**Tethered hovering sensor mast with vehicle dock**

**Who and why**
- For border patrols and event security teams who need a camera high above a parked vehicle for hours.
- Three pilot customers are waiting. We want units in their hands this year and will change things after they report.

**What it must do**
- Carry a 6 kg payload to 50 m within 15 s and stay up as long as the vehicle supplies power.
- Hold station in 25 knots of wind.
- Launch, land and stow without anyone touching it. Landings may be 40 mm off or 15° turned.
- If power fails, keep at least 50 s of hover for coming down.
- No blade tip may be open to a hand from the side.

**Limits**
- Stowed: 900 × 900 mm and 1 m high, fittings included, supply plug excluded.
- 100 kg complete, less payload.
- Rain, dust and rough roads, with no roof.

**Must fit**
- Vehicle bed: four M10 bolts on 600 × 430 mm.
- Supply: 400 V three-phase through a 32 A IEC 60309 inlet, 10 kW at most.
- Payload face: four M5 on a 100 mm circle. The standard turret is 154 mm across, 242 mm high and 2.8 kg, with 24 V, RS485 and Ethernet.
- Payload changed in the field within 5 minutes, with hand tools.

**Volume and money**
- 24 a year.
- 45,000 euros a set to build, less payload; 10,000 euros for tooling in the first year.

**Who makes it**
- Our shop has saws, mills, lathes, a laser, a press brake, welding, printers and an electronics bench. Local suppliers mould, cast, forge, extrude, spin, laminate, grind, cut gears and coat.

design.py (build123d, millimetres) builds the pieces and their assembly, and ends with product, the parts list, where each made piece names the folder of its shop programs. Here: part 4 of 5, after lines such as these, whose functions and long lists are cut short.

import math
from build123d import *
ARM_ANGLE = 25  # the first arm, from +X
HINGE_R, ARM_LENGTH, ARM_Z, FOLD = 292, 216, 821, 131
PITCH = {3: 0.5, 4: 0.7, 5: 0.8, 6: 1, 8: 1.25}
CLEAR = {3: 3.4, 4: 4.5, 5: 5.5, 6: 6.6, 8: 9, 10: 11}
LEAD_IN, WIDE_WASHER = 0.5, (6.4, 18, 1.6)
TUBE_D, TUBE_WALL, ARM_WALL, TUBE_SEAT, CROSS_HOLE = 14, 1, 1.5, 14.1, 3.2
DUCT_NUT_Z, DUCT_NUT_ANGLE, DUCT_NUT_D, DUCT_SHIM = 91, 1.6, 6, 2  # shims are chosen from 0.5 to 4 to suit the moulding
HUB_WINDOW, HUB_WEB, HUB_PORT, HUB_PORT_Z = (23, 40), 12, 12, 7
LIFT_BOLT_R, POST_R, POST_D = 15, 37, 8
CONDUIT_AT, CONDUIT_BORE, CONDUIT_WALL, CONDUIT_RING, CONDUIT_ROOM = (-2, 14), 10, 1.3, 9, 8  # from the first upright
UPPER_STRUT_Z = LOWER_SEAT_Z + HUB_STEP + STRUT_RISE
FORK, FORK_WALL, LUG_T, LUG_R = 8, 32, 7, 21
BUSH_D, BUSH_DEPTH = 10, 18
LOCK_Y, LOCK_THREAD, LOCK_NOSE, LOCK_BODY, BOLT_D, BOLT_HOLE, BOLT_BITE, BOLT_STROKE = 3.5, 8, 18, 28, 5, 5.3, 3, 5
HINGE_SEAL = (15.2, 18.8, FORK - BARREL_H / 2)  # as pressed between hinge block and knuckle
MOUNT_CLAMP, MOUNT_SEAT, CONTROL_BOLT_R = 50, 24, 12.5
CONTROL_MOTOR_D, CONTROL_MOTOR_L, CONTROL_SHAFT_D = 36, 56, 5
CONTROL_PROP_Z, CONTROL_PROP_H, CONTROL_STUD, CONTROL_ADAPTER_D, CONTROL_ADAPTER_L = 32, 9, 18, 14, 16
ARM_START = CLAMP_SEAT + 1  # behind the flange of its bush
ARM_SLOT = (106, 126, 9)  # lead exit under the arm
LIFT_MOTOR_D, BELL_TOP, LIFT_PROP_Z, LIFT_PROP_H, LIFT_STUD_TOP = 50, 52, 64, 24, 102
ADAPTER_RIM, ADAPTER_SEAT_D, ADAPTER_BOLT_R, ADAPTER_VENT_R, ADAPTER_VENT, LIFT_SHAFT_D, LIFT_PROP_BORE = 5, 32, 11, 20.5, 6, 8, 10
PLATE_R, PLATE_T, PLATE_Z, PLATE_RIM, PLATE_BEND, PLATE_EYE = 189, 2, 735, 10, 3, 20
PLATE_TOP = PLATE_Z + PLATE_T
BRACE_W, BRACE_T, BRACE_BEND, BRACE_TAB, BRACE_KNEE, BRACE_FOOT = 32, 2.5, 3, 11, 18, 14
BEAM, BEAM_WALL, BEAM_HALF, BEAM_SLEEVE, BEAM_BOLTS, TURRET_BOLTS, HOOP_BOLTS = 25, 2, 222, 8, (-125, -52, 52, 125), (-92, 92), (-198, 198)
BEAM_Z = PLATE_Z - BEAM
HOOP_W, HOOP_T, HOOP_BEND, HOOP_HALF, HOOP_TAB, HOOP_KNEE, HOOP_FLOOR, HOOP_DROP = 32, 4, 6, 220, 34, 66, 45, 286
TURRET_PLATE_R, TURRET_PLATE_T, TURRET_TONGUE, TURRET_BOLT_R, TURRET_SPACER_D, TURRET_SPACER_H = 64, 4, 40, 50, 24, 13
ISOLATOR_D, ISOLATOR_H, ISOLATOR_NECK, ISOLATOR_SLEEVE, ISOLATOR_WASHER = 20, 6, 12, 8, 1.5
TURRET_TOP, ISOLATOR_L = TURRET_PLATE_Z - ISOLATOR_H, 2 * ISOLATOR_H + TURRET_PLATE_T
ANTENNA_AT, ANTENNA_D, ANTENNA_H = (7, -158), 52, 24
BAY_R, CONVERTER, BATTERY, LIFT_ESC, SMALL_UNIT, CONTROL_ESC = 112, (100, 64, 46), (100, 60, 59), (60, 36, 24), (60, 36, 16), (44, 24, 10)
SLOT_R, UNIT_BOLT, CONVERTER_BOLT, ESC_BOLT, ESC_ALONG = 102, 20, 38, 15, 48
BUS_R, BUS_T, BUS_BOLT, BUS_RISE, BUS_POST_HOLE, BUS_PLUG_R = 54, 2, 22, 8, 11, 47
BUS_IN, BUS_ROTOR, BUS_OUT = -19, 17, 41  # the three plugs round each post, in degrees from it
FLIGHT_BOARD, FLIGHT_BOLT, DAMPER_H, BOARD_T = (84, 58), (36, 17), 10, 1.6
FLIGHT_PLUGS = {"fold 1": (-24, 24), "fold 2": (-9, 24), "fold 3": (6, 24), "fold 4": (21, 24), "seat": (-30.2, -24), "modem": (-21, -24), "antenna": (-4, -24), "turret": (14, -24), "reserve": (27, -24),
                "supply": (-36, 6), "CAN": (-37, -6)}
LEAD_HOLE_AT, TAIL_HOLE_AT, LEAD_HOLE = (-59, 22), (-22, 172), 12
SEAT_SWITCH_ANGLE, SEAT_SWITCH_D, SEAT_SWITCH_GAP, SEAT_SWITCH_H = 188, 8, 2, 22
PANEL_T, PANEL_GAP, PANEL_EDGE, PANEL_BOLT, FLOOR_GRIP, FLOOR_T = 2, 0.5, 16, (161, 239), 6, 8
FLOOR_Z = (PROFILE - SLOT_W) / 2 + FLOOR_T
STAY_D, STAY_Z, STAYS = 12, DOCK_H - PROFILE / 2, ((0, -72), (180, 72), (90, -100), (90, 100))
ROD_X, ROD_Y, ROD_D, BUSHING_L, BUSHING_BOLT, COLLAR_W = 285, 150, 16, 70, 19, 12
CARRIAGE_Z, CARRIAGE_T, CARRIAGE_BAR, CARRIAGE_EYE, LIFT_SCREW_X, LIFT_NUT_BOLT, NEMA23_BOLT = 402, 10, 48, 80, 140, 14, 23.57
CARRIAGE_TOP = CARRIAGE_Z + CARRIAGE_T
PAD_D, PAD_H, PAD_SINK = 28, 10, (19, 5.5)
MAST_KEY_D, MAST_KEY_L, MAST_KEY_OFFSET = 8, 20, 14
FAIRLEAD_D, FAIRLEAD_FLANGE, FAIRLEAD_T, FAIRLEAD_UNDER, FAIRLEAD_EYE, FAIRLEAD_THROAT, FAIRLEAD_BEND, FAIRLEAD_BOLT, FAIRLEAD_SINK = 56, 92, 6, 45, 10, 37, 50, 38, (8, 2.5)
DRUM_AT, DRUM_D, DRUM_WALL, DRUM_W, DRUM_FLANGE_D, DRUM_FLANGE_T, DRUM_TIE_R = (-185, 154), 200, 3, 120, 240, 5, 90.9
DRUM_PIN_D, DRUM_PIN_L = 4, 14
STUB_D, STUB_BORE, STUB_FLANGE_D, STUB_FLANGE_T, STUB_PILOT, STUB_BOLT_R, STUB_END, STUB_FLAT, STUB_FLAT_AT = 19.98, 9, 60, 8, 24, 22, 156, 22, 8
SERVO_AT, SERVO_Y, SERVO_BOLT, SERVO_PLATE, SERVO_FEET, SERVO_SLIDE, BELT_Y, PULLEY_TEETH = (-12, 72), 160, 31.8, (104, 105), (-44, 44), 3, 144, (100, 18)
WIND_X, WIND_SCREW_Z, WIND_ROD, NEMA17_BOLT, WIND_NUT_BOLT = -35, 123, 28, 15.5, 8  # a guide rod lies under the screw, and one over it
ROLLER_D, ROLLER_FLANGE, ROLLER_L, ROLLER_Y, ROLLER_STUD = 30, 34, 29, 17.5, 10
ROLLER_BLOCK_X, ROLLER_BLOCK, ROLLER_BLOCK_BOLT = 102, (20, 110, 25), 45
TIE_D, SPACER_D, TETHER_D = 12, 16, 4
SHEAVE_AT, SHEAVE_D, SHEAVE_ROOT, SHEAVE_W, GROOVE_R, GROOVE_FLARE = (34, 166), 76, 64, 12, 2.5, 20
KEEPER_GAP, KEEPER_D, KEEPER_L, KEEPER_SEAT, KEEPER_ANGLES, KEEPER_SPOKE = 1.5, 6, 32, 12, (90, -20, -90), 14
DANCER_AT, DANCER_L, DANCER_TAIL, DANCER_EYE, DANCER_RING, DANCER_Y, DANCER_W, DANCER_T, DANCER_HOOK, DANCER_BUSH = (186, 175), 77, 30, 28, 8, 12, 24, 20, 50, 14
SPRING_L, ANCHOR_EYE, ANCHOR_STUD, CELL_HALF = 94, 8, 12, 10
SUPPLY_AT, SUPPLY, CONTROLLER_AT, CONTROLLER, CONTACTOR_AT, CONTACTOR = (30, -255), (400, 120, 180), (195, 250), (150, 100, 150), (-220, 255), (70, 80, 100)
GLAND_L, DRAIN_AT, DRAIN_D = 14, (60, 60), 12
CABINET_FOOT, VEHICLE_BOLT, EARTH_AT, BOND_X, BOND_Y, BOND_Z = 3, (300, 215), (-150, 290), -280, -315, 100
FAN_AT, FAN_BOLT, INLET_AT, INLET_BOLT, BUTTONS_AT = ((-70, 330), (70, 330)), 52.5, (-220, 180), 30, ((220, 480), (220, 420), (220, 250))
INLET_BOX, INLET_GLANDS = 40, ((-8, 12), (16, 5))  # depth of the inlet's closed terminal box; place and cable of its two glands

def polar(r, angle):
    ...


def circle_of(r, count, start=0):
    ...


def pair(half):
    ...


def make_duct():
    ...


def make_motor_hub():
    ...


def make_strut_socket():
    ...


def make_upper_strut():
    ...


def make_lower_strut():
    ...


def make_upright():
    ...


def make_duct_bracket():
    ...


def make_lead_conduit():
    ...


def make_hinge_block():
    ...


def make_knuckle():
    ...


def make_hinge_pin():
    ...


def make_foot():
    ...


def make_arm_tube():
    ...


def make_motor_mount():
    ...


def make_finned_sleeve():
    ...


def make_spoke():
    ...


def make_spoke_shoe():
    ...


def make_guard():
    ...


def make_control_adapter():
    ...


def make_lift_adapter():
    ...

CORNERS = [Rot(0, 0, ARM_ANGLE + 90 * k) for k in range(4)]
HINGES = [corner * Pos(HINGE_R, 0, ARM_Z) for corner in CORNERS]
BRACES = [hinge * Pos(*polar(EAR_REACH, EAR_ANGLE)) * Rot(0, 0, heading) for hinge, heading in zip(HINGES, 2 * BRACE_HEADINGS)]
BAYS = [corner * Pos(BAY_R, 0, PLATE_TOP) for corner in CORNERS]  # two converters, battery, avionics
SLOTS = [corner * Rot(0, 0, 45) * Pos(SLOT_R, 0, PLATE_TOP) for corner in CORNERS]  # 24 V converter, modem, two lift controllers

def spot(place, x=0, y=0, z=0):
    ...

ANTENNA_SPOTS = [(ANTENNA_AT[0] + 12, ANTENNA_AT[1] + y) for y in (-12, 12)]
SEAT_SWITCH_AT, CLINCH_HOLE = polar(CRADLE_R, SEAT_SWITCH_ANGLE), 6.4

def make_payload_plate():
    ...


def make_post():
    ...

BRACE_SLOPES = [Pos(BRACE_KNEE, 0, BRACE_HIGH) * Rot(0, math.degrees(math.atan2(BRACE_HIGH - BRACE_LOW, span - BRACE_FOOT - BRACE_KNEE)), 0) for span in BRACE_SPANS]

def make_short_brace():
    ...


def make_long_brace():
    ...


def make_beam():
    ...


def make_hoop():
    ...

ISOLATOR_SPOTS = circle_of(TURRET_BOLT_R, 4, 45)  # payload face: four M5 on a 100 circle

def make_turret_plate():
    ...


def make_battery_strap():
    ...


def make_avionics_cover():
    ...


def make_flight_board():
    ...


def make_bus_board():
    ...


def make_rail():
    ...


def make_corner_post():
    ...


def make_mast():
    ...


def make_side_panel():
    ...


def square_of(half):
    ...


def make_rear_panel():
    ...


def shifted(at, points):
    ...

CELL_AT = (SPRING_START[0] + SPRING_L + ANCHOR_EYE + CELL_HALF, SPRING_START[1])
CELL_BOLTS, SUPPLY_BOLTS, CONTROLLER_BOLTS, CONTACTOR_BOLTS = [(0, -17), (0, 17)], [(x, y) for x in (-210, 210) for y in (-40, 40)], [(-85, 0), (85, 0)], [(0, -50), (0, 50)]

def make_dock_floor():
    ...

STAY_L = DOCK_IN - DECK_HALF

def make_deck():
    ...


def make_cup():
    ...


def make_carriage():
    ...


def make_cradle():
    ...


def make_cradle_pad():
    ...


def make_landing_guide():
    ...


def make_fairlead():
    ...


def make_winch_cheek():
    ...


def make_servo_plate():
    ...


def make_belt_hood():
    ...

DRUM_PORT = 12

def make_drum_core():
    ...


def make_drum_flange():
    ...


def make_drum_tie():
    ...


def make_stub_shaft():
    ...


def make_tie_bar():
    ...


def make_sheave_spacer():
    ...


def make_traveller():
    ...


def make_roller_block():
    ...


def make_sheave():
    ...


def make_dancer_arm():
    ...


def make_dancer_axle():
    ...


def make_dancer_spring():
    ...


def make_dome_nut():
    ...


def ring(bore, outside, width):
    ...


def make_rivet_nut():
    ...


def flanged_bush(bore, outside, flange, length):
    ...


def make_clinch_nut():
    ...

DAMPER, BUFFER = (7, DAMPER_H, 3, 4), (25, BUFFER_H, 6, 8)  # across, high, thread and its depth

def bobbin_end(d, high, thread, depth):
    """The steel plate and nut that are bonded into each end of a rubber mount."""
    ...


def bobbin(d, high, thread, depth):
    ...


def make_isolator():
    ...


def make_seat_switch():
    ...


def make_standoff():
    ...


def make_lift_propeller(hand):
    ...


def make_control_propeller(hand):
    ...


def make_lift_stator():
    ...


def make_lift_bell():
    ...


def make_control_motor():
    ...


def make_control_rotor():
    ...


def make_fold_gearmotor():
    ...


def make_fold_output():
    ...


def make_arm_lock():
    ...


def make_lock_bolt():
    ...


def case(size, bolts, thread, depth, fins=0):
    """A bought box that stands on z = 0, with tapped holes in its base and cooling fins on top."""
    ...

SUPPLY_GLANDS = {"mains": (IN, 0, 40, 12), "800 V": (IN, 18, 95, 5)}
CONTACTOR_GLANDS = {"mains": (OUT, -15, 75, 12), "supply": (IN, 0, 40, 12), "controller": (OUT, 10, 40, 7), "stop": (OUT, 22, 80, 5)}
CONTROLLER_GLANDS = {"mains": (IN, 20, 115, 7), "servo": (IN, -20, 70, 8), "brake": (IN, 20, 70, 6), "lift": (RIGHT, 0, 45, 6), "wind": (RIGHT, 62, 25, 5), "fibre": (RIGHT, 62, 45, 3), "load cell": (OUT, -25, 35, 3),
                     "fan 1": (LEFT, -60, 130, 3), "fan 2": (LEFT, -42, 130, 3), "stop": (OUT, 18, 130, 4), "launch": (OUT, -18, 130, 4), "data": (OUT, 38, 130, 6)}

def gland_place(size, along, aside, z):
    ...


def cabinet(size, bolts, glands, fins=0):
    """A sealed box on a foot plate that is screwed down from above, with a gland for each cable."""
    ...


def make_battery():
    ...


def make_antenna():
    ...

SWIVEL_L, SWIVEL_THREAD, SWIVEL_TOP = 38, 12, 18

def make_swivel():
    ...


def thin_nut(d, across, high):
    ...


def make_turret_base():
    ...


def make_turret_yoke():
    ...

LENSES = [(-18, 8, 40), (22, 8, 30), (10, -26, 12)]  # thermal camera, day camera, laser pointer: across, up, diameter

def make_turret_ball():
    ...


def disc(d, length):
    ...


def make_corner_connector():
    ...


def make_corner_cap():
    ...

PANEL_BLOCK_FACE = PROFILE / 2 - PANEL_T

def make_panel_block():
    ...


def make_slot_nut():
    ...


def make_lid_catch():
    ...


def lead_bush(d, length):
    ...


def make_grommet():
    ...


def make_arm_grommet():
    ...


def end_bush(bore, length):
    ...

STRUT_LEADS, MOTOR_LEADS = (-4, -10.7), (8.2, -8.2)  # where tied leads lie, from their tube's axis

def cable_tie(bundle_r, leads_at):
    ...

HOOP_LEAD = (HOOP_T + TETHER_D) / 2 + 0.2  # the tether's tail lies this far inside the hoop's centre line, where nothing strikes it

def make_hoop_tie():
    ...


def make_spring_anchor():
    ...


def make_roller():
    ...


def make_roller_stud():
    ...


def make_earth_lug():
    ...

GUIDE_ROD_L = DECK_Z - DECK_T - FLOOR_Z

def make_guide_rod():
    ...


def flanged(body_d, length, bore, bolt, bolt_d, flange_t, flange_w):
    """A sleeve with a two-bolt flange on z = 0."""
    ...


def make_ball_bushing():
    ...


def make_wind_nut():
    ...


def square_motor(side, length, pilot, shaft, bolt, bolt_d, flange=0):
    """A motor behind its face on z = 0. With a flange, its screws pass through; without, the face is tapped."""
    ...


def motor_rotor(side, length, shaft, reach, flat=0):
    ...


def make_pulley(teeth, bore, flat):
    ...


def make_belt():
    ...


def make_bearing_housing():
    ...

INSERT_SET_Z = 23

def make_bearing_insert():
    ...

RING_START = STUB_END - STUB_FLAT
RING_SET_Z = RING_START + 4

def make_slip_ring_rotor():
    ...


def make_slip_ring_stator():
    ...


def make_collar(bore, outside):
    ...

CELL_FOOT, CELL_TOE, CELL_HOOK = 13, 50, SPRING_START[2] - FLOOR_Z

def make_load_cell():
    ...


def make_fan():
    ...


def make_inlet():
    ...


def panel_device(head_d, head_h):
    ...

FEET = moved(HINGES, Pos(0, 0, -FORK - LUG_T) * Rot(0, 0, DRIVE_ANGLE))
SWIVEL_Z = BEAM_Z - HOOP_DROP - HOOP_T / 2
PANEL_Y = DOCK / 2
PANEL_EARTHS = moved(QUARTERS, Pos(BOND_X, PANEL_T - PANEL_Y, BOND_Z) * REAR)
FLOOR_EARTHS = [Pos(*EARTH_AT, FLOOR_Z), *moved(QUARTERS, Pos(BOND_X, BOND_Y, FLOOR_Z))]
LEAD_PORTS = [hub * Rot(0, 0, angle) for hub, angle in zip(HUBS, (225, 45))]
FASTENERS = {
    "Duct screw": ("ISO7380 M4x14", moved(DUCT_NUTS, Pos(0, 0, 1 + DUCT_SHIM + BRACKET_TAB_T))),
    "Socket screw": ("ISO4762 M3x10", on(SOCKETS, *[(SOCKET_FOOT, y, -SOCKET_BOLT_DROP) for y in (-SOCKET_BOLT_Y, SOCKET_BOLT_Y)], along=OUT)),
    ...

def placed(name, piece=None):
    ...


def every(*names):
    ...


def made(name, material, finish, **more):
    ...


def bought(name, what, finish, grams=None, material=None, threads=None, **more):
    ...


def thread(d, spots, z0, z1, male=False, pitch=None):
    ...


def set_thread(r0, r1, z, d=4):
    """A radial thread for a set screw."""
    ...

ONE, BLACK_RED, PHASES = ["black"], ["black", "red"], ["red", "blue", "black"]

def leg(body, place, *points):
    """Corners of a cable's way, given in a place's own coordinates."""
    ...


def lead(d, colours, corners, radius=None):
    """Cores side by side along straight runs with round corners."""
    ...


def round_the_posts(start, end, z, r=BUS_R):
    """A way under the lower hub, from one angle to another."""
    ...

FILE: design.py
def aircraft_cables():
    def on_board(place, *points):
        return leg("aircraft", place, *points)

    def from_bus(corner, turn, rise):
        return on_board(corner, *[(*polar(BUS_PLUG_R, turn), PLATE_TOP + BUS_RISE + BUS_T + z) for z in (0, rise)])

    def from_flight_board(plug, y, z):
        x0, y0 = FLIGHT_PLUGS[plug]
        return on_board(BAYS[3], (x0, y0, DAMPER_H + BOARD_T), (x0, y0, z), *[(x0 - 13, y, z)] * (x0 > -30), (BUS_R - BAY_R - 1, y, z))

    def into_hub(k):
        return on_board(LEAD_PORTS[k], (75, 0, HUB_PORT_Z + 4.5), (LIFT_MOTOR_D / 2 - 1, 0, 3.8))

    def through_plate(aside):
        return on_board(Pos(*LEAD_HOLE_AT, PLATE_TOP) * Rot(0, 0, ARM_ANGLE + 135), (0, aside, -8), (16, aside, -40), (16, aside, -70), (-3, aside, -70))

    length, width, height = CONVERTER
    avionics, strut = ARM_ANGLE + 270, UPPER_STRUT_Z - ARM_Z + MOTOR_LEADS[1]
    leg_slope = math.degrees(math.atan2(HOOP_HALF - HOOP_FLOOR, HOOP_DROP - HOOP_KNEE))
    hoop_leg, outlet = Pos(0, HOOP_FLOOR, BEAM_Z - HOOP_DROP) * Rot(-leg_slope, 0, 0), SWIVEL_Z + SWIVEL_TOP - 3
    cables = lead(TETHER_D, ONE, on_board(Location(), (0, 5, outlet)) + on_board(hoop_leg, (0, -HOOP_LEAD, 13.3), (0, -HOOP_LEAD, 250))
                  + on_board(Pos(*TAIL_HOLE_AT, PLATE_TOP), (0, 0, -45), (0, 0, 24)) + on_board(BAYS[1], (length / 2 - 12, -width / 2, 22)))
    cables += lead(3, ONE, on_board(BAYS[1], (length / 2, -28, 36), (length / 2 + 16, -28, 38)) + on_board(Location(), *[(*polar(180, ARM_ANGLE + turn), PLATE_TOP + 42) for turn in (58, 32)])
                   + on_board(BAYS[0], (length / 2 + 16, 24, 38), (length / 2, 24, 36)))
    cables += lead(2, ["yellow"], on_board(BAYS[1], (length / 2 - 20, width / 2, 10), (length / 2 - 20, width / 2 + 24, 10)) + on_board(SLOTS[1], (20, -34, 10), (20, -SMALL_UNIT[1] / 2, 10)))
    for k in range(3):
        cables += lead(5, BLACK_RED, from_bus(CORNERS[k], BUS_IN, 22) + on_board(BAYS[k], (-length / 2, polar(BUS_PLUG_R, BUS_IN)[1], BUS_RISE + BUS_T + 22)), 17.6)
    cables += lead(5, BLACK_RED, from_bus(CORNERS[1], BUS_OUT, 33) + on_board(BAYS[2], (-BATTERY[0] / 2, 8 - BATTERY[1] / 2, BUS_RISE + BUS_T + 33)), 17.6)
    for k, d, size in ((0, 2.5, SMALL_UNIT), (2, 5, LIFT_ESC), (3, 5, LIFT_ESC)):
        cables += lead(d, BLACK_RED, from_bus(CORNERS[k], BUS_OUT, 32) + on_board(SLOTS[k], (-18, 0, BUS_RISE + BUS_T + 32), (-18, 0, size[2])), 3.52 * d)
    cables += lead(4, PHASES, on_board(SLOTS[2], (10, 0, LIFT_ESC[2]), (10, 0, 93)) + into_hub(0)[1:])
    cables += lead(4, PHASES, on_board(SLOTS[3], (18, 0, LIFT_ESC[2]), (18, 0, 72))
                   + on_board(HINGES[0], (-150, -16, -6), (-115, 20, -2), (-70, 22, 14), (*CONDUIT_AT, 24), (*CONDUIT_AT, strut), (-24, CONDUIT_AT[1], strut), (-48, MOTOR_LEADS[0], strut), (-170, MOTOR_LEADS[0], strut)) + into_hub(1))
    for k in range(4):
        arm, slope = f"arm {k + 1}", BRACES[k] * BRACE_SLOPES[k % 2] * Pos(ESC_ALONG, 0, -(BRACE_T + CONTROL_ESC[2]) / 2)
        under_long = on_board(CORNERS[k], (140, 48, PLATE_TOP + 24)) + on_board(slope, (42, 6, -2), (CONTROL_ESC[0] / 2, 4, 0))
        beside_short = on_board(CORNERS[k], (150, 42, PLATE_TOP + 65), (180, -8, PLATE_TOP + 65)) + on_board(slope, (2, 42, -4), (0, CONTROL_ESC[1] / 2, 0))
        cables += lead(4, ONE, from_bus(CORNERS[k], BUS_ROTOR, 24) + on_board(CORNERS[k], (60, 42, PLATE_TOP + 34)) + (beside_short, under_long)[k % 2])
        cables += lead(2.5, PHASES, on_board(slope, (-CONTROL_ESC[0] / 2, 0, 0), (-32, 0, -2)) + on_board(HINGES[k], (-58, 8, -25), (-58, -16, -6), (-40, -17, 26), (-8, -18, 30))
                       + leg(arm, HINGES[k], (14, -20, 52), (28.5, 0, 48), (28.5, 0, 0), (ARM_START + ARM_SLOT[0] + 3, 0, 0), (ARM_LENGTH - 42, 0, -40), (ARM_LENGTH - CONTROL_MOTOR_D / 2, 0, -38)))
        out_at, high = ARM_ANGLE + 90 * k + (360 if k == 0 else 0), PLATE_TOP + 52 + 3 * k
        ring_way = round_the_posts(avionics + (14 - 3 * k), out_at, high) if k < 3 else on_board(BAYS[3], (BUS_R - BAY_R - 1, 5, high - PLATE_TOP))
        to_hinge = from_flight_board(f"fold {k + 1}", 14 - 3 * k, 21 + 1.7 * k) + ring_way + on_board(HINGES[k], (-200, -4, -14), (-150, -4, 8), (-110, -6, 8))
        cables += lead(1.4, BLACK_RED, to_hinge + on_board(FEET[k], (-60, 0, -6), (-35, 0, -6)))
        cables += lead(2, ["grey"], [(body, at + Vector(0, 0, 2.6 * (n > 0))) for n, (body, at) in enumerate(to_hinge)] + on_board(HINGES[k], (-80, LOCK_Y, -2.6), (-FORK_WALL - LOCK_BODY, LOCK_Y, -2.6)))
    x, y = FLIGHT_PLUGS["antenna"]
    cables += lead(2, ONE, on_board(BAYS[3], (x, y, DAMPER_H + BOARD_T), (x, y, 19.5), (x, -60, 19), (8, -60, 19)))
    cables += lead(2.5, ONE, from_flight_board("modem", -15, 22) + round_the_posts(avionics - 15, ARM_ANGLE + 150, PLATE_TOP + 64) + on_board(SLOTS[1], (-10, 12, 64), (-10, 12, SMALL_UNIT[2])))
    cables += lead(3, ONE, from_flight_board("supply", 1, 26) + round_the_posts(avionics, ARM_ANGLE + 395, PLATE_TOP + 64) + on_board(SLOTS[0], (10, -9, 64), (10, -9, SMALL_UNIT[2])))
    cables += lead(1.6, [*BLACK_RED, "grey", "white"], from_flight_board("turret", -19, 26) + round_the_posts(avionics - 19, ARM_ANGLE + 165, PLATE_TOP + 49)
                   + on_board(Pos(*LEAD_HOLE_AT, PLATE_TOP) * Rot(0, 0, ARM_ANGLE + 135), (0, 2.5, 49)) + through_plate(2.5))
    cables += lead(4, ["blue"], on_board(SLOTS[1], (0, -6, SMALL_UNIT[2]), (0, -6, 34)) + on_board(Pos(*LEAD_HOLE_AT, PLATE_TOP) * Rot(0, 0, ARM_ANGLE + 135), (0, -2.5, 34)) + through_plate(-2.5))  # video
    cables += lead(2, ["grey"], from_flight_board("reserve", -12, 29) + round_the_posts(avionics - 12, ARM_ANGLE + 205, PLATE_TOP + 45, BUS_R + 3) + on_board(BAYS[2], (-BATTERY[0] / 2 - 8, 14, 45), (-BATTERY[0] / 2, 14, 45)))
    cables += lead(2, ONE, from_flight_board("seat", -8, 24) + round_the_posts(avionics - 8, SEAT_SWITCH_ANGLE + 10, PLATE_TOP + 66, BUS_R + 3) + on_board(Pos(*SEAT_SWITCH_AT, PLATE_TOP), (0, 0, 60), (0, 0, SEAT_SWITCH_H)))
    x, y = FLIGHT_PLUGS["CAN"]
    cables += lead(2.5, ["grey"], on_board(BAYS[3], (x, y, DAMPER_H + BOARD_T), (x, y, 27)) + from_bus(CORNERS[3], BUS_IN, 17)[::-1])
    return cables


def dock_cables():
    def in_dock(*points):
        return leg("dock", Location(), *points)

    def gland(at, size, glands, name, *outward):
        """The gland's tip, and points so far out from it."""
        place = Pos(*at, FLOOR_Z) * gland_place(size, *glands[name][:3])
        return [spot(place, z=GLAND_L + further) for further in (0, *outward)]

    def supply(*where):
        return gland(SUPPLY_AT, SUPPLY, SUPPLY_GLANDS, *where)

    def contactor(*where):
        return gland(CONTACTOR_AT, CONTACTOR, CONTACTOR_GLANDS, *where)

    def controller(*where):
        return gland(CONTROLLER_AT, CONTROLLER, CONTROLLER_GLANDS, *where)

    def onward(points, **moves):
        """Adds a corner for each move along x, y or z, in the order given."""
        for axis, value in moves.items():
            points = [*points, tuple(value if name == axis[0] else old for name, old in zip("xyz", points[-1]))]
        return points

    (drum_x, drum_z), (dancer_x, dancer_z), wrap = DRUM_AT, (DANCER_AT[0], DANCER_AT[1] - DANCER_L), SHEAVE_ROOT / 2 + 2.5
    cables = lead(TETHER_D, ONE, in_dock((drum_x + 6, 0, drum_z - 109)) + leg("traveller", Pos(WIND_X, 0, 52), (0, 0, 0)) + in_dock((ROLLER_BLOCK_X, 0, dancer_z - wrap - 2))
                  + leg("dancer", Pos(dancer_x, 0, dancer_z), (wrap, 0, -wrap), (wrap, 0, wrap)) + in_dock((-0.5, 0, SHEAVE_AT[1] - wrap)) + leg("cradle", Location(), (0, 0, CARRIAGE_TOP - FAIRLEAD_THROAT))
                  + leg("aircraft", Location(), (0, 0, SWIVEL_Z - SWIVEL_L)), wrap)
    cables += lead(TETHER_D, ONE, leg("drum", Pos(drum_x, 0, drum_z), (0, -STUB_END - 12, 0), (0, DRUM_PORT - DRUM_W / 2, 0), (DRUM_D / 2, DRUM_PORT - DRUM_W / 2, 0)))
    (stop_x, stop_z), plug_y, servo_side = BUTTONS_AT[0], PANEL_Y - 40, SERVO_AT[0] + 40
    inlet_y, (mains_x, earth_x) = PANEL_Y - INLET_BOX - GLAND_L, [INLET_AT[0] + x for x, d in INLET_GLANDS]
    runs = [
        (12, "black", *onward(contactor("mains", 46), z=INLET_AT[1], x=mains_x, y=inlet_y)),  # mains in
        (5, "green", (earth_x, inlet_y, INLET_AT[1]), (earth_x, inlet_y - 22, INLET_AT[1]), spot(FLOOR_EARTHS[0], 15, 0, 120), spot(FLOOR_EARTHS[0], 15, 0, 10.7)),  # earth
        *[(4, "green", spot(floor, 15, 0, 10.7), spot(floor, 15, 0, BOND_Z - FLOOR_Z), spot(panel, 15, 0, 10.7)) for floor, panel in zip(FLOOR_EARTHS[1:], PANEL_EARTHS)],  # floor to each panel
        (12, "black", *onward(contactor("supply", 48), y=SUPPLY_AT[1]), *supply("mains")),  # contactor to ground supply
        (5, "orange", *onward(supply("800 V", 20), z=drum_z, y=-RING_START - 48)),  # 800 V to the slip ring
        (7, "black", *contactor("controller", 70), *controller("mains", 175)[::-1]),  # from the fuses, ahead of the contacts, to the controller
        (8, "orange", *onward(controller("servo"), x=servo_side)),  # servo motor
        (6, "grey", *onward(controller("brake"), x=servo_side)),  # servo brake and encoder
        (6, "grey", *onward(controller("lift"), y=ROD_Y, x=LIFT_SCREW_X + 28.5)),  # lift stepper
        (5, "grey", *onward(controller("wind"), y=-126, x=WIND_X, z=WIND_SCREW_Z - 21)),  # wind stepper
        (3, "yellow", *onward(controller("fibre"), y=-172, x=drum_x, z=drum_z - 28)),  # fibre
        (3, "grey", *onward(controller("load cell"), x=CELL_AT[0], y=CELL_AT[1] + 9)),  # load cell
        *[(3, "black", *onward(controller(f"fan {k + 1}", 28), z=230 + 8 * k, x=x, z2=z - 60)) for k, (x, z) in enumerate(FAN_AT)],
        *[(d, "grey", *onward(controller(name, 24), z=z, x=x + aside, y=plug_y)) for d, name, aside, (x, z) in zip((4, 4, 6), ("stop", "launch", "data"), (5, 0, 0), BUTTONS_AT)],
        (5, "red", *onward(contactor("stop", 24), z=stop_z, x=stop_x - 5, y=plug_y)),  # stop button to the contactor's coil
    ]
    return cables + [cable for d, colour, *points in runs for cable in lead(d, [colour], in_dock(*points))]


if __name__ == "__main__":
    assembly = Compound(children=[
        *placed("Duct", make_duct()),  # Duct
        *placed("Rivet nut", make_rivet_nut()),  # Rivet nut
        *placed("Duct shim", ring(4.3, 9, DUCT_SHIM)),  # Duct shim
        *placed("Motor hub", make_motor_hub()),  # Motor hub
        *placed("Strut socket", make_strut_socket()),  # Strut socket
        *placed("Duct bracket", make_duct_bracket()),  # Duct bracket
        *placed("Hinge block", make_hinge_block()),  # Hinge block
        *placed("Lower strut", make_lower_strut()),  # Lower strut
        *placed("Upper strut", make_upper_strut()),  # Upper strut
        *placed("Upright", make_upright()),  # Upright
        *placed("Lift stator", make_lift_stator()),  # Lift stator
        *placed("Lift bearing", ring(8, 16, 5)),  # Lift bearing
        *placed("Lift bell", make_lift_bell()),  # Lift bell
        *placed("Lift adapter", make_lift_adapter()),  # Lift adapter
        *placed("Lower propeller", make_lift_propeller(-1)),  # Lower propeller
        *placed("Upper propeller", make_lift_propeller(1)),  # Upper propeller
        *placed("Lift washer", ring(8.4, 22, 2)),  # Lift washer
        *placed("Hinge bush", flanged_bush(8, BUSH_D, 15, LUG_T)),  # Hinge bush
        *placed("Hinge seal", ring(*HINGE_SEAL)),  # Hinge seal
        *placed("Knuckle", make_knuckle()),  # Knuckle
        *placed("Hinge pin", make_hinge_pin()),  # Hinge pin
        *placed("Fold gearmotor", make_fold_gearmotor()),  # Fold gearmotor
        *placed("Fold output", make_fold_output()),  # Fold output
        *placed("Foot", make_foot()),  # Foot
        *placed("Arm lock", make_arm_lock()),  # Arm lock
        *placed("Lock bolt", make_lock_bolt()),  # Lock bolt
        *placed("Arm grommet", make_arm_grommet()),  # Arm grommet
        *placed("Arm bush", end_bush(TUBE_D - 2 * ARM_WALL, 6)),  # Arm bush
        *placed("Strut tie", cable_tie(3, STRUT_LEADS)),  # Strut tie
        *placed("Motor lead tie", cable_tie(4.5, MOTOR_LEADS)),  # Motor lead tie
        *placed("Lead conduit", make_lead_conduit()),  # Lead conduit
        *placed("Arm tube", make_arm_tube()),  # Arm tube
        *placed("Motor mount", make_motor_mount()),  # Motor mount
        *placed("Control motor", make_control_motor()),  # Control motor
        *placed("Control bearing", ring(5, 11, 5)),  # Control bearing
        *placed("Control rotor", make_control_rotor()),  # Control rotor
        *placed("Finned sleeve", make_finned_sleeve()),  # Finned sleeve
        *placed("Spoke", make_spoke()),  # Spoke
        *placed("Spoke shoe", make_spoke_shoe()),  # Spoke shoe
        *placed("Guard", make_guard()),  # Guard
        *placed("Control adapter", make_control_adapter()),  # Control adapter
        *placed("Left-turning propeller", make_control_propeller(1)),  # Left-turning propeller
        *placed("Right-turning propeller", make_control_propeller(-1)),  # Right-turning propeller
        *placed("Control washer", ring(6.4, 26, 2)),  # Control washer
        *placed("Dome nut", make_dome_nut()),  # Dome nut
        *placed("Grommet", make_grommet()),  # Grommet
        *placed("Hub bush", lead_bush(HUB_PORT, 6.5)),  # Hub bush
        *placed("Plate bush", lead_bush(LEAD_HOLE, PLATE_T)),  # Plate bush
        *placed("Beam sleeve", ring(5.3, BEAM_SLEEVE, BEAM - BEAM_WALL)),  # Beam sleeve
        *placed("Clinch nut", make_clinch_nut()),  # Clinch nut
        *placed("Seat switch", make_seat_switch()),  # Seat switch
        *placed("Switch nut", thin_nut(SEAT_SWITCH_D, 13, 4)),  # Switch nut
        *placed("Payload plate", make_payload_plate()),  # Payload plate
        *placed("Post", make_post()),  # Post
        *placed("Short brace", make_short_brace()),  # Short brace
        *placed("Long brace", make_long_brace()),  # Long brace
        *placed("Beam", make_beam()),  # Beam
        *placed("Hoop", make_hoop()),  # Hoop
        *placed("Hoop tie", make_hoop_tie()),  # Hoop tie
        *placed("Tether swivel", make_swivel()),  # Tether swivel
        *placed("Swivel nut", thin_nut(12, 18, 6)),  # Swivel nut
        *placed("Turret plate", make_turret_plate()),  # Turret plate
        *placed("Turret spacer", ring(5.3, TURRET_SPACER_D, TURRET_SPACER_H)),  # Turret spacer
        *placed("Isolator", make_isolator()),  # Isolator
        *placed("Isolator sleeve", ring(5.3, ISOLATOR_SLEEVE, ISOLATOR_L)),  # Isolator sleeve
        *placed("Isolator washer", ring(5.3, ISOLATOR_D, ISOLATOR_WASHER)),  # Isolator washer
        *placed("Turret base", make_turret_base()),  # Turret base
        *placed("Turret yoke", make_turret_yoke()),  # Turret yoke
        *placed("Turret ball", make_turret_ball()),  # Turret ball
        *placed("Thermal window", disc(LENSES[0][2], 3)),  # Thermal window
        *placed("Day window", disc(LENSES[1][2], 3)),  # Day window
        *placed("Laser window", disc(LENSES[2][2], 3)),  # Laser window
        *placed("Converter", case(CONVERTER, pair(CONVERTER_BOLT), 3, 8, fins=9)),  # Converter
        *placed("Battery", make_battery()),  # Battery
        *placed("Battery strap", make_battery_strap()),  # Battery strap
        *placed("Fibre modem", case(SMALL_UNIT, pair(UNIT_BOLT), 3, 8)),  # Fibre modem
        *placed("Avionics converter", case(SMALL_UNIT, pair(UNIT_BOLT), 3, 8, fins=5)),  # Avionics converter
        *placed("Lift controller", case(LIFT_ESC, pair(UNIT_BOLT), 3, 8, fins=6)),  # Lift controller
        *placed("Rotor controller", case(CONTROL_ESC, pair(ESC_BOLT), 3, 7)),  # Rotor controller
        *placed("Antenna", make_antenna()),  # Antenna
        *placed("Stand-off", make_standoff()),  # Stand-off
        *placed("Bus board", make_bus_board()),  # Bus board
        *placed("Board damper", bobbin(*DAMPER)),  # Board damper
        *placed("Damper end", bobbin_end(*DAMPER)),  # Damper end
        *placed("Flight board", make_flight_board()),  # Flight board
        *placed("Avionics cover", make_avionics_cover()),  # Avionics cover
        *placed("Rail", make_rail()),  # Rail
        *placed("Corner post", make_corner_post()),  # Corner post
        *placed("Corner connector", make_corner_connector()),  # Corner connector
        *placed("Corner cap", make_corner_cap()),  # Corner cap
        *placed("Side panel", make_side_panel()),  # Side panel
        *placed("Rear panel", make_rear_panel()),  # Rear panel
        *placed("Panel block", make_panel_block()),  # Panel block
        *placed("Slot nut", make_slot_nut()),  # Slot nut
        *placed("Lid catch", make_lid_catch()),  # Lid catch
        *placed("Earth washer", ring(6.4, 11, 0.7)),  # Earth washer
        *placed("Earth lug", make_earth_lug()),  # Earth lug
        *placed("Wide washer", ring(*WIDE_WASHER)),  # Wide washer
        *placed("Dock floor", make_dock_floor()),  # Dock floor
        *placed("Guide rod", make_guide_rod()),  # Guide rod
        *placed("Rod collar", make_collar(ROD_D, 28)),  # Rod collar
        *placed("Deck", make_deck()),  # Deck
        *placed("Deck stay", ring(4.3, STAY_D, STAY_L)),  # Deck stay
        *placed("Buffer", bobbin(*BUFFER)),  # Buffer
        *placed("Buffer end", bobbin_end(*BUFFER)),  # Buffer end
        *placed("Cup", make_cup()),  # Cup
        *placed("Carriage", make_carriage()),  # Carriage
        *placed("Ball bushing", make_ball_bushing()),  # Ball bushing
        *placed("Mast", make_mast()),  # Mast
        *placed("Mast key", ring(5, MAST_KEY_D + 0.04, MAST_KEY_L)),  # Mast key
        *placed("Cradle", make_cradle()),  # Cradle
        *placed("Cradle pad", make_cradle_pad()),  # Cradle pad
        *placed("Landing guide", make_landing_guide()),  # Landing guide
        *placed("Lift stepper", square_motor(57, 72, 38, 12, NEMA23_BOLT, CLEAR[4], flange=5)),  # Lift stepper
        *placed("Lift lead screw", motor_rotor(57, 72, 12, 350)),  # Lift lead screw
        *placed("Lift lead nut", flanged(20, 25, 12.04, LIFT_NUT_BOLT, CLEAR[4], 6, 10)),  # Lift lead nut
        *placed("Winch cheek", make_winch_cheek()),  # Winch cheek
        *placed("Tie bar", make_tie_bar()),  # Tie bar
        *placed("Drum core", make_drum_core()),  # Drum core
        *placed("Tether coil", ring(DRUM_D, DRUM_D + 22, DRUM_W)),  # Tether coil
        *placed("Drum bush", end_bush(DRUM_PORT, DRUM_WALL)),  # Drum bush
        *placed("Drum flange", make_drum_flange()),  # Drum flange
        *placed("Drum tie", make_drum_tie()),  # Drum tie
        *placed("Drum pin", ring(2.4, DRUM_PIN_D + 0.04, DRUM_PIN_L)),  # Drum pin
        *placed("Stub shaft", make_stub_shaft()),  # Stub shaft
        *placed("Bearing housing", make_bearing_housing()),  # Bearing housing
        *placed("Bearing insert", make_bearing_insert()),  # Bearing insert
        *placed("Slip ring rotor", make_slip_ring_rotor()),  # Slip ring rotor
        *placed("Slip ring stator", make_slip_ring_stator()),  # Slip ring stator
        *placed("Drum pulley", make_pulley(PULLEY_TEETH[0], 20, STUB_FLAT_AT + 0.02)),  # Drum pulley
        *placed("Servo plate", make_servo_plate()),  # Servo plate
        *placed("Winch servo", square_motor(80, 150, 70, 16, SERVO_BOLT, CLEAR[5], flange=8)),  # Winch servo
        *placed("Servo rotor", motor_rotor(80, 150, 16, 36, flat=20)),  # Servo rotor
        *placed("Servo pulley", make_pulley(PULLEY_TEETH[1], 16, 7)),  # Servo pulley
        *placed("Belt", make_belt()),  # Belt
        *placed("Belt hood", make_belt_hood()),  # Belt hood
        *placed("Spring anchor", make_spring_anchor()),  # Spring anchor
        *placed("Wind stepper", square_motor(42, 40, 22, 8, NEMA17_BOLT, 3)),  # Wind stepper
        *placed("Wind lead screw", motor_rotor(42, 40, 8, 206)),  # Wind lead screw
        *placed("Wind lead nut", make_wind_nut()),  # Wind lead nut
        *placed("Traveller", make_traveller()),  # Traveller
        *placed("Roller", make_roller()),  # Roller
        *placed("Roller stud", make_roller_stud()),  # Roller stud
        *placed("Roller block", make_roller_block()),  # Roller block
        *placed("Sheave", make_sheave()),  # Sheave
        *placed("Sheave inner ring", ring(12, 17.1, 8)),  # Sheave inner ring
        *placed("Sheave outer ring", ring(17.2, 28, 8)),  # Sheave outer ring
        *placed("Sheave spacer", make_sheave_spacer()),  # Sheave spacer
        *placed("Dancer arm", make_dancer_arm()),  # Dancer arm
        *placed("Dancer bush", flanged_bush(TIE_D, DANCER_BUSH, 20, 8)),  # Dancer bush
        *placed("Keeper pin", ring(3.6, KEEPER_D + 0.04, KEEPER_L)),  # Keeper pin
        *placed("Dancer collar", make_collar(TIE_D, 22)),  # Dancer collar
        *placed("Dancer axle", make_dancer_axle()),  # Dancer axle
        *placed("Axle washer", ring(6.4, 16, 1.6)),  # Axle washer
        *placed("Dancer spring", make_dancer_spring()),  # Dancer spring
        *placed("Load cell", make_load_cell()),  # Load cell
        *placed("Fairlead", make_fairlead()),  # Fairlead
        *placed("Ground supply", cabinet(SUPPLY, SUPPLY_BOLTS, SUPPLY_GLANDS, fins=8)),  # Ground supply
        *placed("Dock controller", cabinet(CONTROLLER, CONTROLLER_BOLTS, CONTROLLER_GLANDS)),  # Dock controller
        *placed("Contactor", cabinet(CONTACTOR, CONTACTOR_BOLTS, CONTACTOR_GLANDS)),  # Contactor
        *placed("Fan", make_fan()),  # Fan
        *placed("Mains inlet", make_inlet()),  # Mains inlet
        *placed("Stop button", panel_device(40, 24)),  # Stop button
        *placed("Launch button", panel_device(26, 10)),  # Launch button
        *placed("Data socket", panel_device(26, 16)),  # Data socket
        *placed("Panel nut", thin_nut(22, 27, 5)),  # Panel nut
        *placed("Duct screw"),  # Duct screw
        *placed("Socket screw"),  # Socket screw
        *placed("Strut screw"),  # Strut screw
        *placed("Upright screw"),  # Upright screw
        *placed("Lift motor screw"),  # Lift motor screw
        *placed("Adapter screw"),  # Adapter screw
        *placed("Lift propeller nut"),  # Lift propeller nut
        *placed("Pin set screw"),  # Pin set screw
        *placed("Foot screw"),  # Foot screw
        *placed("Pinch screw"),  # Pinch screw
        *placed("Key screw"),  # Key screw
        *placed("Control motor screw"),  # Control motor screw
        *placed("Adapter set screw"),  # Adapter set screw
        *placed("Post screw"),  # Post screw
        *placed("Plate screw"),  # Plate screw
        *placed("Strap nut"),  # Strap nut
        *placed("Stand-off screw"),  # Stand-off screw
        *placed("Board screw"),  # Board screw
        *placed("Cover screw"),  # Cover screw
        *placed("Controller screw"),  # Controller screw
        *placed("Ear screw"),  # Ear screw
        *placed("Brace screw"),  # Brace screw
        *placed("Brace nut"),  # Brace nut
        *placed("Beam screw"),  # Beam screw
        *placed("Beam nut"),  # Beam nut
        *placed("Hoop screw"),  # Hoop screw
        *placed("Hoop nut"),  # Hoop nut
        *placed("Isolator screw"),  # Isolator screw
        *placed("Turret screw"),  # Turret screw
        *placed("Frame screw"),  # Frame screw
        *placed("Floor screw"),  # Floor screw
        *placed("Cabinet screw"),  # Cabinet screw
        *placed("Cell screw"),  # Cell screw
        *placed("Block screw"),  # Block screw
        *placed("Hood screw"),  # Hood screw
        *placed("Deck screw"),  # Deck screw
        *placed("Deck stay screw"),  # Deck stay screw
        *placed("Buffer screw"),  # Buffer screw
        *placed("Cup screw"),  # Cup screw
        *placed("Collar set screw"),  # Collar set screw
        *placed("Hub set screw"),  # Hub set screw
        *placed("Earth screw"),  # Earth screw
        *placed("Earth stud"),  # Earth stud
        *placed("Earth nut"),  # Earth nut
        *placed("Panel screw"),  # Panel screw
        *placed("Catch screw"),  # Catch screw
        *placed("Bushing screw"),  # Bushing screw
        *placed("Mast screw"),  # Mast screw
        *placed("Pad screw"),  # Pad screw
        *placed("Guide screw"),  # Guide screw
        *placed("Lift stepper screw"),  # Lift stepper screw
        *placed("Tie screw"),  # Tie screw
        *placed("Drum screw"),  # Drum screw
        *placed("Stub screw"),  # Stub screw
        *placed("Bearing screw"),  # Bearing screw
        *placed("Stay screw"),  # Stay screw
        *placed("Servo screw"),  # Servo screw
        *placed("Servo nut"),  # Servo nut
        *placed("Wind stepper screw"),  # Wind stepper screw
        *placed("Wind nut screw"),  # Wind nut screw
        *placed("Axle screw"),  # Axle screw
        *placed("Fairlead screw"),  # Fairlead screw
        *placed("Fan screw"),  # Fan screw
        *placed("Fan nut"),  # Fan nut
        *placed("Inlet screw"),  # Inlet screw
        *placed("Inlet nut"),  # Inlet nut
    ])

    ALU, SHEET_ALU, EXTRUDED, ACETAL, CENTRE = "aluminium 6061-T6", "aluminium 5052-H32", "aluminium 6063-T6", "acetal (POM)", [(0, 0)]
    BRIGHT, BLACK, DULL = "aluminium", "#16161a paint", "black plastic"
    LIFT_UNIT = "brushless outrunner motor 4130, can 50 x 52, 48 V 1.3 kW, 2.8 kW for 10 s, 150 rpm/V"
    CONTROL_UNIT = "brushless motor 36 x 56, 48 V 600 W, 270 rpm/V"
    FOLD_UNIT = "self-locking worm gear motor 24 V 2 W, 8 rpm"
    LOCK_UNIT = "spring-loaded solenoid bolt 24 V 2 W with position switch, nose M8 x 1, hardened bolt 5, stroke 5"
    TURRET_UNIT = "stabilised turret 24 V 40 W with pan and tilt motors, day camera, thermal camera, laser pointer and H.264 video encoder with Ethernet port"
    LIFT_SCREW_UNIT = "NEMA 23 stepper motor 48 V 3 A with encoder, IP65, lead screw Tr12x3 and nut"
    WIND_UNIT = "NEMA 17 stepper motor 24 V 1.5 A with encoder, IP65, lead screw Tr8x4 and nut"
    SERVO_UNIT = "servo motor 400 V 1 kW, 3.2 N m, with encoder and 4 N m spring brake, 80 mm flange, IP65"
    BEARING_UNIT, RING_UNIT = "flanged ball bearing KFL004", "slip ring 1000 V 15 A with fibre channel, IP65"
    ROLLER_UNIT, ISOLATOR_UNIT = "flanged guide roller 30 x 28 with sealed bearings, on an M6 stud", "two-piece silicone vibration mount 20 x 16 for a 12 hole, with steel sleeve"
    DAMPER_UNIT, BUFFER_UNIT = "silicone vibration mount 7 x 10, M3", "rubber buffer 25 x 20, M6"

    pieces = {
        **made("Duct", "PP", "#8e8f93 plastic"),
        **{key: value for name in ("Motor hub", "Strut socket", "Lower strut", "Upper strut", "Upright", "Duct bracket", "Hinge block", "Knuckle", "Arm tube", "Post", "Turret plate",
                                   "Dock floor", "Carriage", "Cradle", "Winch cheek", "Drum core", "Drum flange", "Drum tie", "Servo plate", "Sheave spacer", "Roller block", "Dancer arm") for key, value in made(name, ALU, BRIGHT).items()},
        **{key: value for name in ("Payload plate", "Short brace", "Long brace", "Belt hood", "Battery strap", "Side panel", "Rear panel", "Deck") for key, value in made(name, SHEET_ALU, BRIGHT).items()},
        **{key: value for name in ("Beam", "Rail", "Corner post", "Mast") for key, value in made(name, EXTRUDED, BRIGHT).items()},
        **{key: value for name in ("Cup", "Traveller", "Sheave") for key, value in made(name, ACETAL, "white plastic").items()},
        **{key: value for name in ("Landing guide", "Cradle pad", "Fairlead") for key, value in made(name, ACETAL, DULL).items()},
        **{key: value for name in ("Hinge pin", "Dancer axle") for key, value in made(name, "stainless steel 303", "stainless steel").items()},
        **made("Tie bar", "stainless steel 420", "stainless steel"),
        **made("Lift adapter", "aluminium 7075-T6", "#b4561c anodised", threads=thread(8, CENTRE, LIFT_STUD_TOP, LIFT_PROP_Z + LIFT_PROP_H, male=True)),
        **made("Control adapter", "aluminium 7075-T6", BRIGHT, threads=thread(6, CENTRE, CONTROL_STUD, CONTROL_PROP_H - 1, male=True)),
        **made("Stub shaft", "aluminium 7075-T6", BRIGHT), **made("Motor mount", ALU, "black anodised"), **made("Spoke", ALU, "black anodised"),
        **made("Finned sleeve", EXTRUDED, "#55555a anodised"), **made("Hoop", SHEET_ALU, "black anodised"),
        **made("Guard", "PA12", "#8e8f93 paint"), **made("Spoke shoe", "PA12", "grey plastic"), **made("Foot", "PA12", "grey plastic"), **made("Lead conduit", "PA12", "grey plastic"), **made("Avionics cover", "PA12", DULL),
        **made("Bus board", "FR4", "green plastic"), **made("Flight board", "FR4", "green plastic"), **made("Dancer spring", "spring steel", "steel"),
        **bought("Lift stator", LIFT_UNIT, "copper", 290, "steel", thread(4, circle_of(LIFT_BOLT_R, 4, 45), 0, 7)),
        **bought("Lift bell", LIFT_UNIT, BLACK, 210, "steel", thread(3, circle_of(ADAPTER_BOLT_R, 4), BELL_TOP, 47)), **bought("Lift bearing", LIFT_UNIT, "steel", 4, "steel"),
        **bought("Upper propeller", "three-blade propeller 22 x 12, tractor", "#ece8e2 plastic", 190, "carbon composite"),
        **bought("Lower propeller", "three-blade propeller 22 x 12, pusher", "#ece8e2 plastic", 190, "carbon composite"),
        **bought("Left-turning propeller", "three-blade propeller 10 x 7, tractor", DULL, 30, "PA6-GF30"),
        **bought("Right-turning propeller", "three-blade propeller 10 x 7, pusher", DULL, 30, "PA6-GF30"),
        **bought("Lift washer", "propeller washer 8.4 x 22 x 2", "chrome", 2, "aluminium"), **bought("Control washer", "propeller washer 6.4 x 26 x 2", "chrome", 3, "aluminium"),
        **bought("Control motor", CONTROL_UNIT, "#8a1f1a paint", 170, "aluminium", thread(3, circle_of(CONTROL_BOLT_R, 4, 45), 0, -6)),
        **bought("Control rotor", CONTROL_UNIT, "steel", 70, "steel"), **bought("Control bearing", CONTROL_UNIT, "steel", 2, "steel"),
        **bought("Fold gearmotor", FOLD_UNIT, "steel", 24, "steel"), **bought("Fold output", FOLD_UNIT, "brass", 5, "brass"),
        **bought("Hinge bush", "flanged polymer bush 8 x 10 x 8", "dark grey plastic", 0.5, "PA6"),
        **bought("Hinge seal", "self-adhesive sponge rubber ring 15.2 x 18.8 x 1.5", "black rubber", 0.1, "rubber EPDM"),
        **bought("Arm lock", LOCK_UNIT, "blackened steel", 18, "steel", thread(LOCK_THREAD, CENTRE, 0, -LOCK_NOSE, male=True, pitch=1)), **bought("Lock bolt", LOCK_UNIT, "steel", 6, "steel"),

        **{key: value for name in ("Strut tie", "Motor lead tie", "Hoop tie") for key, value in bought(name, "cable tie 3.6 x 140", DULL, 0.4, "PA6").items()},
        **bought("Arm grommet", "oblong grommet 20 x 9", "black rubber", 0.3, "rubber EPDM"), **bought("Arm bush", "nylon end bush for an 11 mm bore", DULL, 0.2, "PA6"),
        **bought("Drum bush", "nylon end bush for a 12 mm bore", DULL, 0.1, "PA6"), **bought("Mast key", "spring pin ISO 8752 8 x 20", "blackened steel", 5, "spring steel"),
        **bought("Spring anchor", "spring anchor with eye, M6 x 12", "stainless steel", 10, "stainless steel", thread(6, CENTRE, 0, -ANCHOR_STUD, male=True)),
        **bought("Drum pin", "spring pin ISO 8752 4 x 14", "blackened steel", 1, "spring steel"), **bought("Keeper pin", "spring pin ISO 8752 6 x 32", "stainless steel", 4.5, "stainless steel"),
        **bought("Dancer bush", "flanged polymer bush 12 x 14 x 9", "dark grey plastic", 0.7, "PA6"),
        **bought("Roller", ROLLER_UNIT, "white plastic", 35, "acetal (POM)"), **bought("Roller stud", ROLLER_UNIT, "stainless steel", 16, "stainless steel", thread(6, CENTRE, 0, -ROLLER_STUD, male=True)),
        **bought("Duct shim", "nylon shim washer 4.3 x 9, 0.5 to 4 thick", "white plastic", 0.1, "PA6"), **bought("Clinch nut", "CLINCH M5", "stainless steel"),
        **bought("Turret spacer", "spacer 5.3 x 24 x 13", BRIGHT, 15, "aluminium"), **bought("Deck stay", "spacer 4.3 x 12 x 24", BRIGHT, 6, "aluminium"),
        **bought("Seat switch", "inductive switch M8 x 1, 24 V, opens at aluminium within 4 mm, IP67", "stainless steel", 14, "stainless steel", thread(SEAT_SWITCH_D, CENTRE, SEAT_SWITCH_GAP - PAD_H - PLATE_T, 0, male=True, pitch=1)),
        **bought("Switch nut", "thin nut M8 x 1", "stainless steel", 3, "stainless steel", thread(SEAT_SWITCH_D, CENTRE, 0, 4, pitch=1)),
        **bought("Rivet nut", "blind rivet nut M4, aluminium", BRIGHT, 0.5, "aluminium", thread(4, CENTRE, 1, -9), set=True),
        **bought("Turret base", TURRET_UNIT, BLACK, 700, "aluminium", thread(5, ISOLATOR_SPOTS, 0, -10)), **bought("Turret yoke", TURRET_UNIT, BLACK, 800, "aluminium"), **bought("Turret ball", TURRET_UNIT, BLACK, 1275, "aluminium"),
        **bought("Thermal window", TURRET_UNIT, "chrome", 18, "germanium"), **bought("Day window", TURRET_UNIT, "clear", 6, "glass"), **bought("Laser window", TURRET_UNIT, "clear", 1, "glass"),
        **bought("Isolator", ISOLATOR_UNIT, "black rubber", 2, "silicone"), **bought("Isolator sleeve", ISOLATOR_UNIT, "stainless steel", 3.5, "stainless steel"),
        **bought("Isolator washer", "snubbing washer 5.3 x 20 x 1.5", "stainless steel", 3.5, "stainless steel"),
        **bought("Board damper", DAMPER_UNIT, "black rubber", 0.2, "silicone"), **bought("Damper end", DAMPER_UNIT, "zinc steel", 0.5, "steel", thread(3, CENTRE, 0, DAMPER[3])),
        **bought("Buffer", BUFFER_UNIT, "black rubber", 8, "rubber CR"), **bought("Buffer end", BUFFER_UNIT, "zinc steel", 9, "steel", thread(6, CENTRE, 0, BUFFER[3])),
        **bought("Stand-off", "hexagon spacer M3 x 8", "brass", 1.2, "brass", thread(3, CENTRE, 0, BUS_RISE)),
        **bought("Tether swivel", "potted tether termination with swivel, M12 stud", "stainless steel", 45, "stainless steel", thread(12, CENTRE, SWIVEL_THREAD, 0, male=True, pitch=1.75)),
        **bought("Swivel nut", "ISO4035 M12", "stainless steel"),
        **bought("Converter", "fixed-ratio converter 800 V to 48 V, 4 kW, potted, with heat sink and fuse", BLACK, 470, "aluminium", thread(3, pair(CONVERTER_BOLT), 0, 8)),
        **bought("Avionics converter", "converter 48 V to 24 V, 150 W, potted", BLACK, 80, "aluminium", thread(3, pair(UNIT_BOLT), 0, 8)),
        **bought("Fibre modem", "fibre media converter 24 V 3 W, with a gigabit Ethernet port and a serial port", BLACK, 45, "aluminium", thread(3, pair(UNIT_BOLT), 0, 8)),
        **bought("Lift controller", "brushless speed controller 48 V 100 A, CAN, potted", BLACK, 110, "aluminium", thread(3, pair(UNIT_BOLT), 0, 8)),
        **bought("Rotor controller", "brushless speed controller 48 V 25 A, CAN, potted", BLACK, 26, "aluminium", thread(3, pair(ESC_BOLT), 0, 7)),
        **bought("Battery", "reserve lithium battery pack 44.4 V 2.2 Ah 75C in a plastic case with leads, fuse, protection, thermistor, charger and a solid-state switch with enable input", DULL, 780, "plastic"),
        **bought("Antenna", "satellite receiver with antenna and compass, 5 V", DULL, 55, "plastic", thread(3, shifted((-ANTENNA_AT[0], -ANTENNA_AT[1]), ANTENNA_SPOTS), 0, 8)),
        **bought("Corner connector", "three-way corner connector for 30 x 30 profile", DULL, 35, "zinc"), **bought("Corner cap", "rounded cap for a corner connector", DULL, 5, "PA6"),
        **bought("Panel block", "twist-in panel block for an 8 mm slot, M4, with earthing teeth", "zinc steel", 25, "zinc", [{"male": False, "d": 4, "pitch": PITCH[4], "from": [0, -PANEL_BLOCK_FACE, PANEL_EDGE], "to": [0, 12 - PANEL_BLOCK_FACE, PANEL_EDGE]}]),
        **bought("Slot nut", "hammer nut M4 for an 8 mm slot", "zinc steel", 2, "steel", thread(4, CENTRE, 0, -4.8)), **bought("Lid catch", "double ball catch, 34 long", "brass", 25, "brass"),
        **bought("Earth washer", "serrated lock washer DIN 6798 M6", "stainless steel", 0.4, "stainless steel"), **bought("Earth lug", "ring lug M6 for a 6 mm2 earth wire", "brass", 3, "copper"),
        **bought("Wide washer", "wide washer ISO 7093 M6", "stainless steel", 3, "stainless steel"),
        **bought("Dome nut", "self-locking dome nut DIN 986 M6", "chrome", 4, "stainless steel", thread(6, CENTRE, 0, 8)),
        **bought("Grommet", "oblong grommet 13 x 9", "black rubber", 0.2, "rubber EPDM"), **bought("Beam sleeve", "spacer sleeve 5.3 x 8 x 23", BRIGHT, 2, "aluminium"),
        **bought("Hub bush", "nylon snap bush for a 12 hole, 6.5 grip", DULL, 0.3, "PA6"), **bought("Plate bush", "nylon snap bush for a 12 hole, 2 grip", DULL, 0.2, "PA6"),
        **bought("Guide rod", "hardened linear shaft 16 h6, ends tapped M6", "dark grey steel", 900, "steel", thread(6, CENTRE, 0, 16) + thread(6, CENTRE, GUIDE_ROD_L, GUIDE_ROD_L - 16)),
        **bought("Ball bushing", "flanged linear ball bushing LMK16L", "blackened steel", 190, "steel"),
        **bought("Rod collar", "shaft collar DIN 705 16", "steel", 38, "steel", set_thread(8, 14, COLLAR_W / 2, 6)),
        **bought("Dancer collar", "shaft collar DIN 705 12", "steel", 24, "steel", set_thread(6, 11, COLLAR_W / 2, 6)),
        **bought("Lift stepper", LIFT_SCREW_UNIT, BLACK, 850, "steel"), **bought("Lift lead screw", LIFT_SCREW_UNIT, "steel", 560, "steel"), **bought("Lift lead nut", LIFT_SCREW_UNIT, "brass", 60, "bronze"),
        **bought("Wind stepper", WIND_UNIT, BLACK, 240, "steel", thread(3, square_of(NEMA17_BOLT), 0, -5)), **bought("Wind lead screw", WIND_UNIT, "steel", 130, "steel"), **bought("Wind lead nut", WIND_UNIT, "brass", 13, "bronze"),
        **bought("Winch servo", SERVO_UNIT, BLACK, 3000, "aluminium"), **bought("Servo rotor", SERVO_UNIT, "steel", 1000, "steel"),
        **bought("Drum pulley", "toothed pulley HTD 100-5M-15, bored to order", BRIGHT, 780, "aluminium", set_thread(STUB_FLAT_AT, 24, 0)), **bought("Servo pulley", "flanged toothed pulley HTD 18-5M-15, bored to order", "steel", 55, "steel", set_thread(7, 13, 0)),
        **bought("Belt", "toothed belt HTD 700-5M-15", "black rubber", 40, "rubber"),
        **bought("Bearing housing", BEARING_UNIT, "zinc steel", 190, "steel"), **bought("Bearing insert", BEARING_UNIT, "steel", 80, "steel", set_thread(10, 15, INSERT_SET_Z)),
        **bought("Slip ring stator", RING_UNIT, BLACK, 260, "aluminium"), **bought("Slip ring rotor", RING_UNIT, BRIGHT, 120, "aluminium", set_thread(STUB_FLAT_AT, 16, RING_SET_Z)),
        **bought("Tether coil", "tether cable 4 mm x 55 m: two copper cores, fibre and aramid", "dark grey rubber", 1340, "cable"),
        **bought("Sheave inner ring", "BEARING 6001", "steel"), **bought("Sheave outer ring", "BEARING 6001", "steel"), **bought("Axle washer", "wide washer 6.4 x 16 x 1.6", "steel", 2, "steel"),
        **bought("Load cell", "beam load cell 1 kN with foot, IP67", BRIGHT, 220, "aluminium", [{"male": False, "d": 6, "pitch": PITCH[6], "from": [-CELL_HALF, 0, CELL_HOOK], "to": [CELL_HALF, 0, CELL_HOOK]}]),
        **bought("Ground supply", "isolated supply 400 V three-phase to 800 V DC, 9 kW, with insulation monitor and discharge, in a finned IP65 case with glands", "dark grey paint", 10500, "steel"),
        **bought("Dock controller", "winch servo drive 1 kW with safe stop, two stepper drives, brake output, 24 V and 48 V supplies, buffer battery, position receiver and fibre port, in an IP65 case with glands", "dark grey paint", 2900, "steel"),
        **bought("Contactor", "main contactor 400 V 32 A with 20 A fuses, in an IP65 box with glands", "grey plastic", 650, "plastic"),
        **bought("Fan", "fan 120 mm 24 V 6 W, IP55", DULL, 160, "plastic"),
        **bought("Mains inlet", "panel inlet IEC 60309, 400 V 32 A, five poles, IP67, with cap, closed terminal box and two glands", "red plastic", 350, "plastic"),
        **{key: value for name, what, finish in (("Stop button", "emergency stop switch 22 mm with two contacts, 400 V 6 A, IP65", "red plastic"), ("Launch button", "push button 22 mm, 24 V, IP65", "green plastic"), ("Data socket", "RJ45 panel socket 22 mm, IP65", DULL))
           for key, value in bought(name, what, finish, 45, "plastic", thread(22, CENTRE, 0, -14, male=True, pitch=1.5)).items()},
        **bought("Panel nut", "ring nut M22 x 1.5", DULL, 3, "plastic", thread(22, CENTRE, 0, 5, pitch=1.5)),
        # Screws without a lock nut or serrated washer go in with medium threadlocker. Struts and uprights are bonded with epoxy; their cross screws hold them while it cures, and back it up.
        **{name: {"bought": size, "finish": "stainless steel"} for name, (size, places) in FASTENERS.items()},
    }

    CONTROL_PROPS = ["Left-turning propeller-1", "Right-turning propeller-1", "Left-turning propeller-2", "Right-turning propeller-2"]
    BRACE_COPIES = ["Short brace-1", "Long brace-1", "Short brace-2", "Long brace-2"]
    LIFT_PROPS = ["Lower propeller-1", "Upper propeller-1"]
    moving = {
        "cradle": every("Carriage", "Ball bushing", "Mast", "Mast key", "Cradle", "Cradle pad", "Landing guide", "Fairlead", "Lift lead nut", "Bushing screw", "Mast screw", "Pad screw", "Guide screw", "Fairlead screw") + every("Wide washer")[4:],
        "lift screw": every("Lift lead screw"),
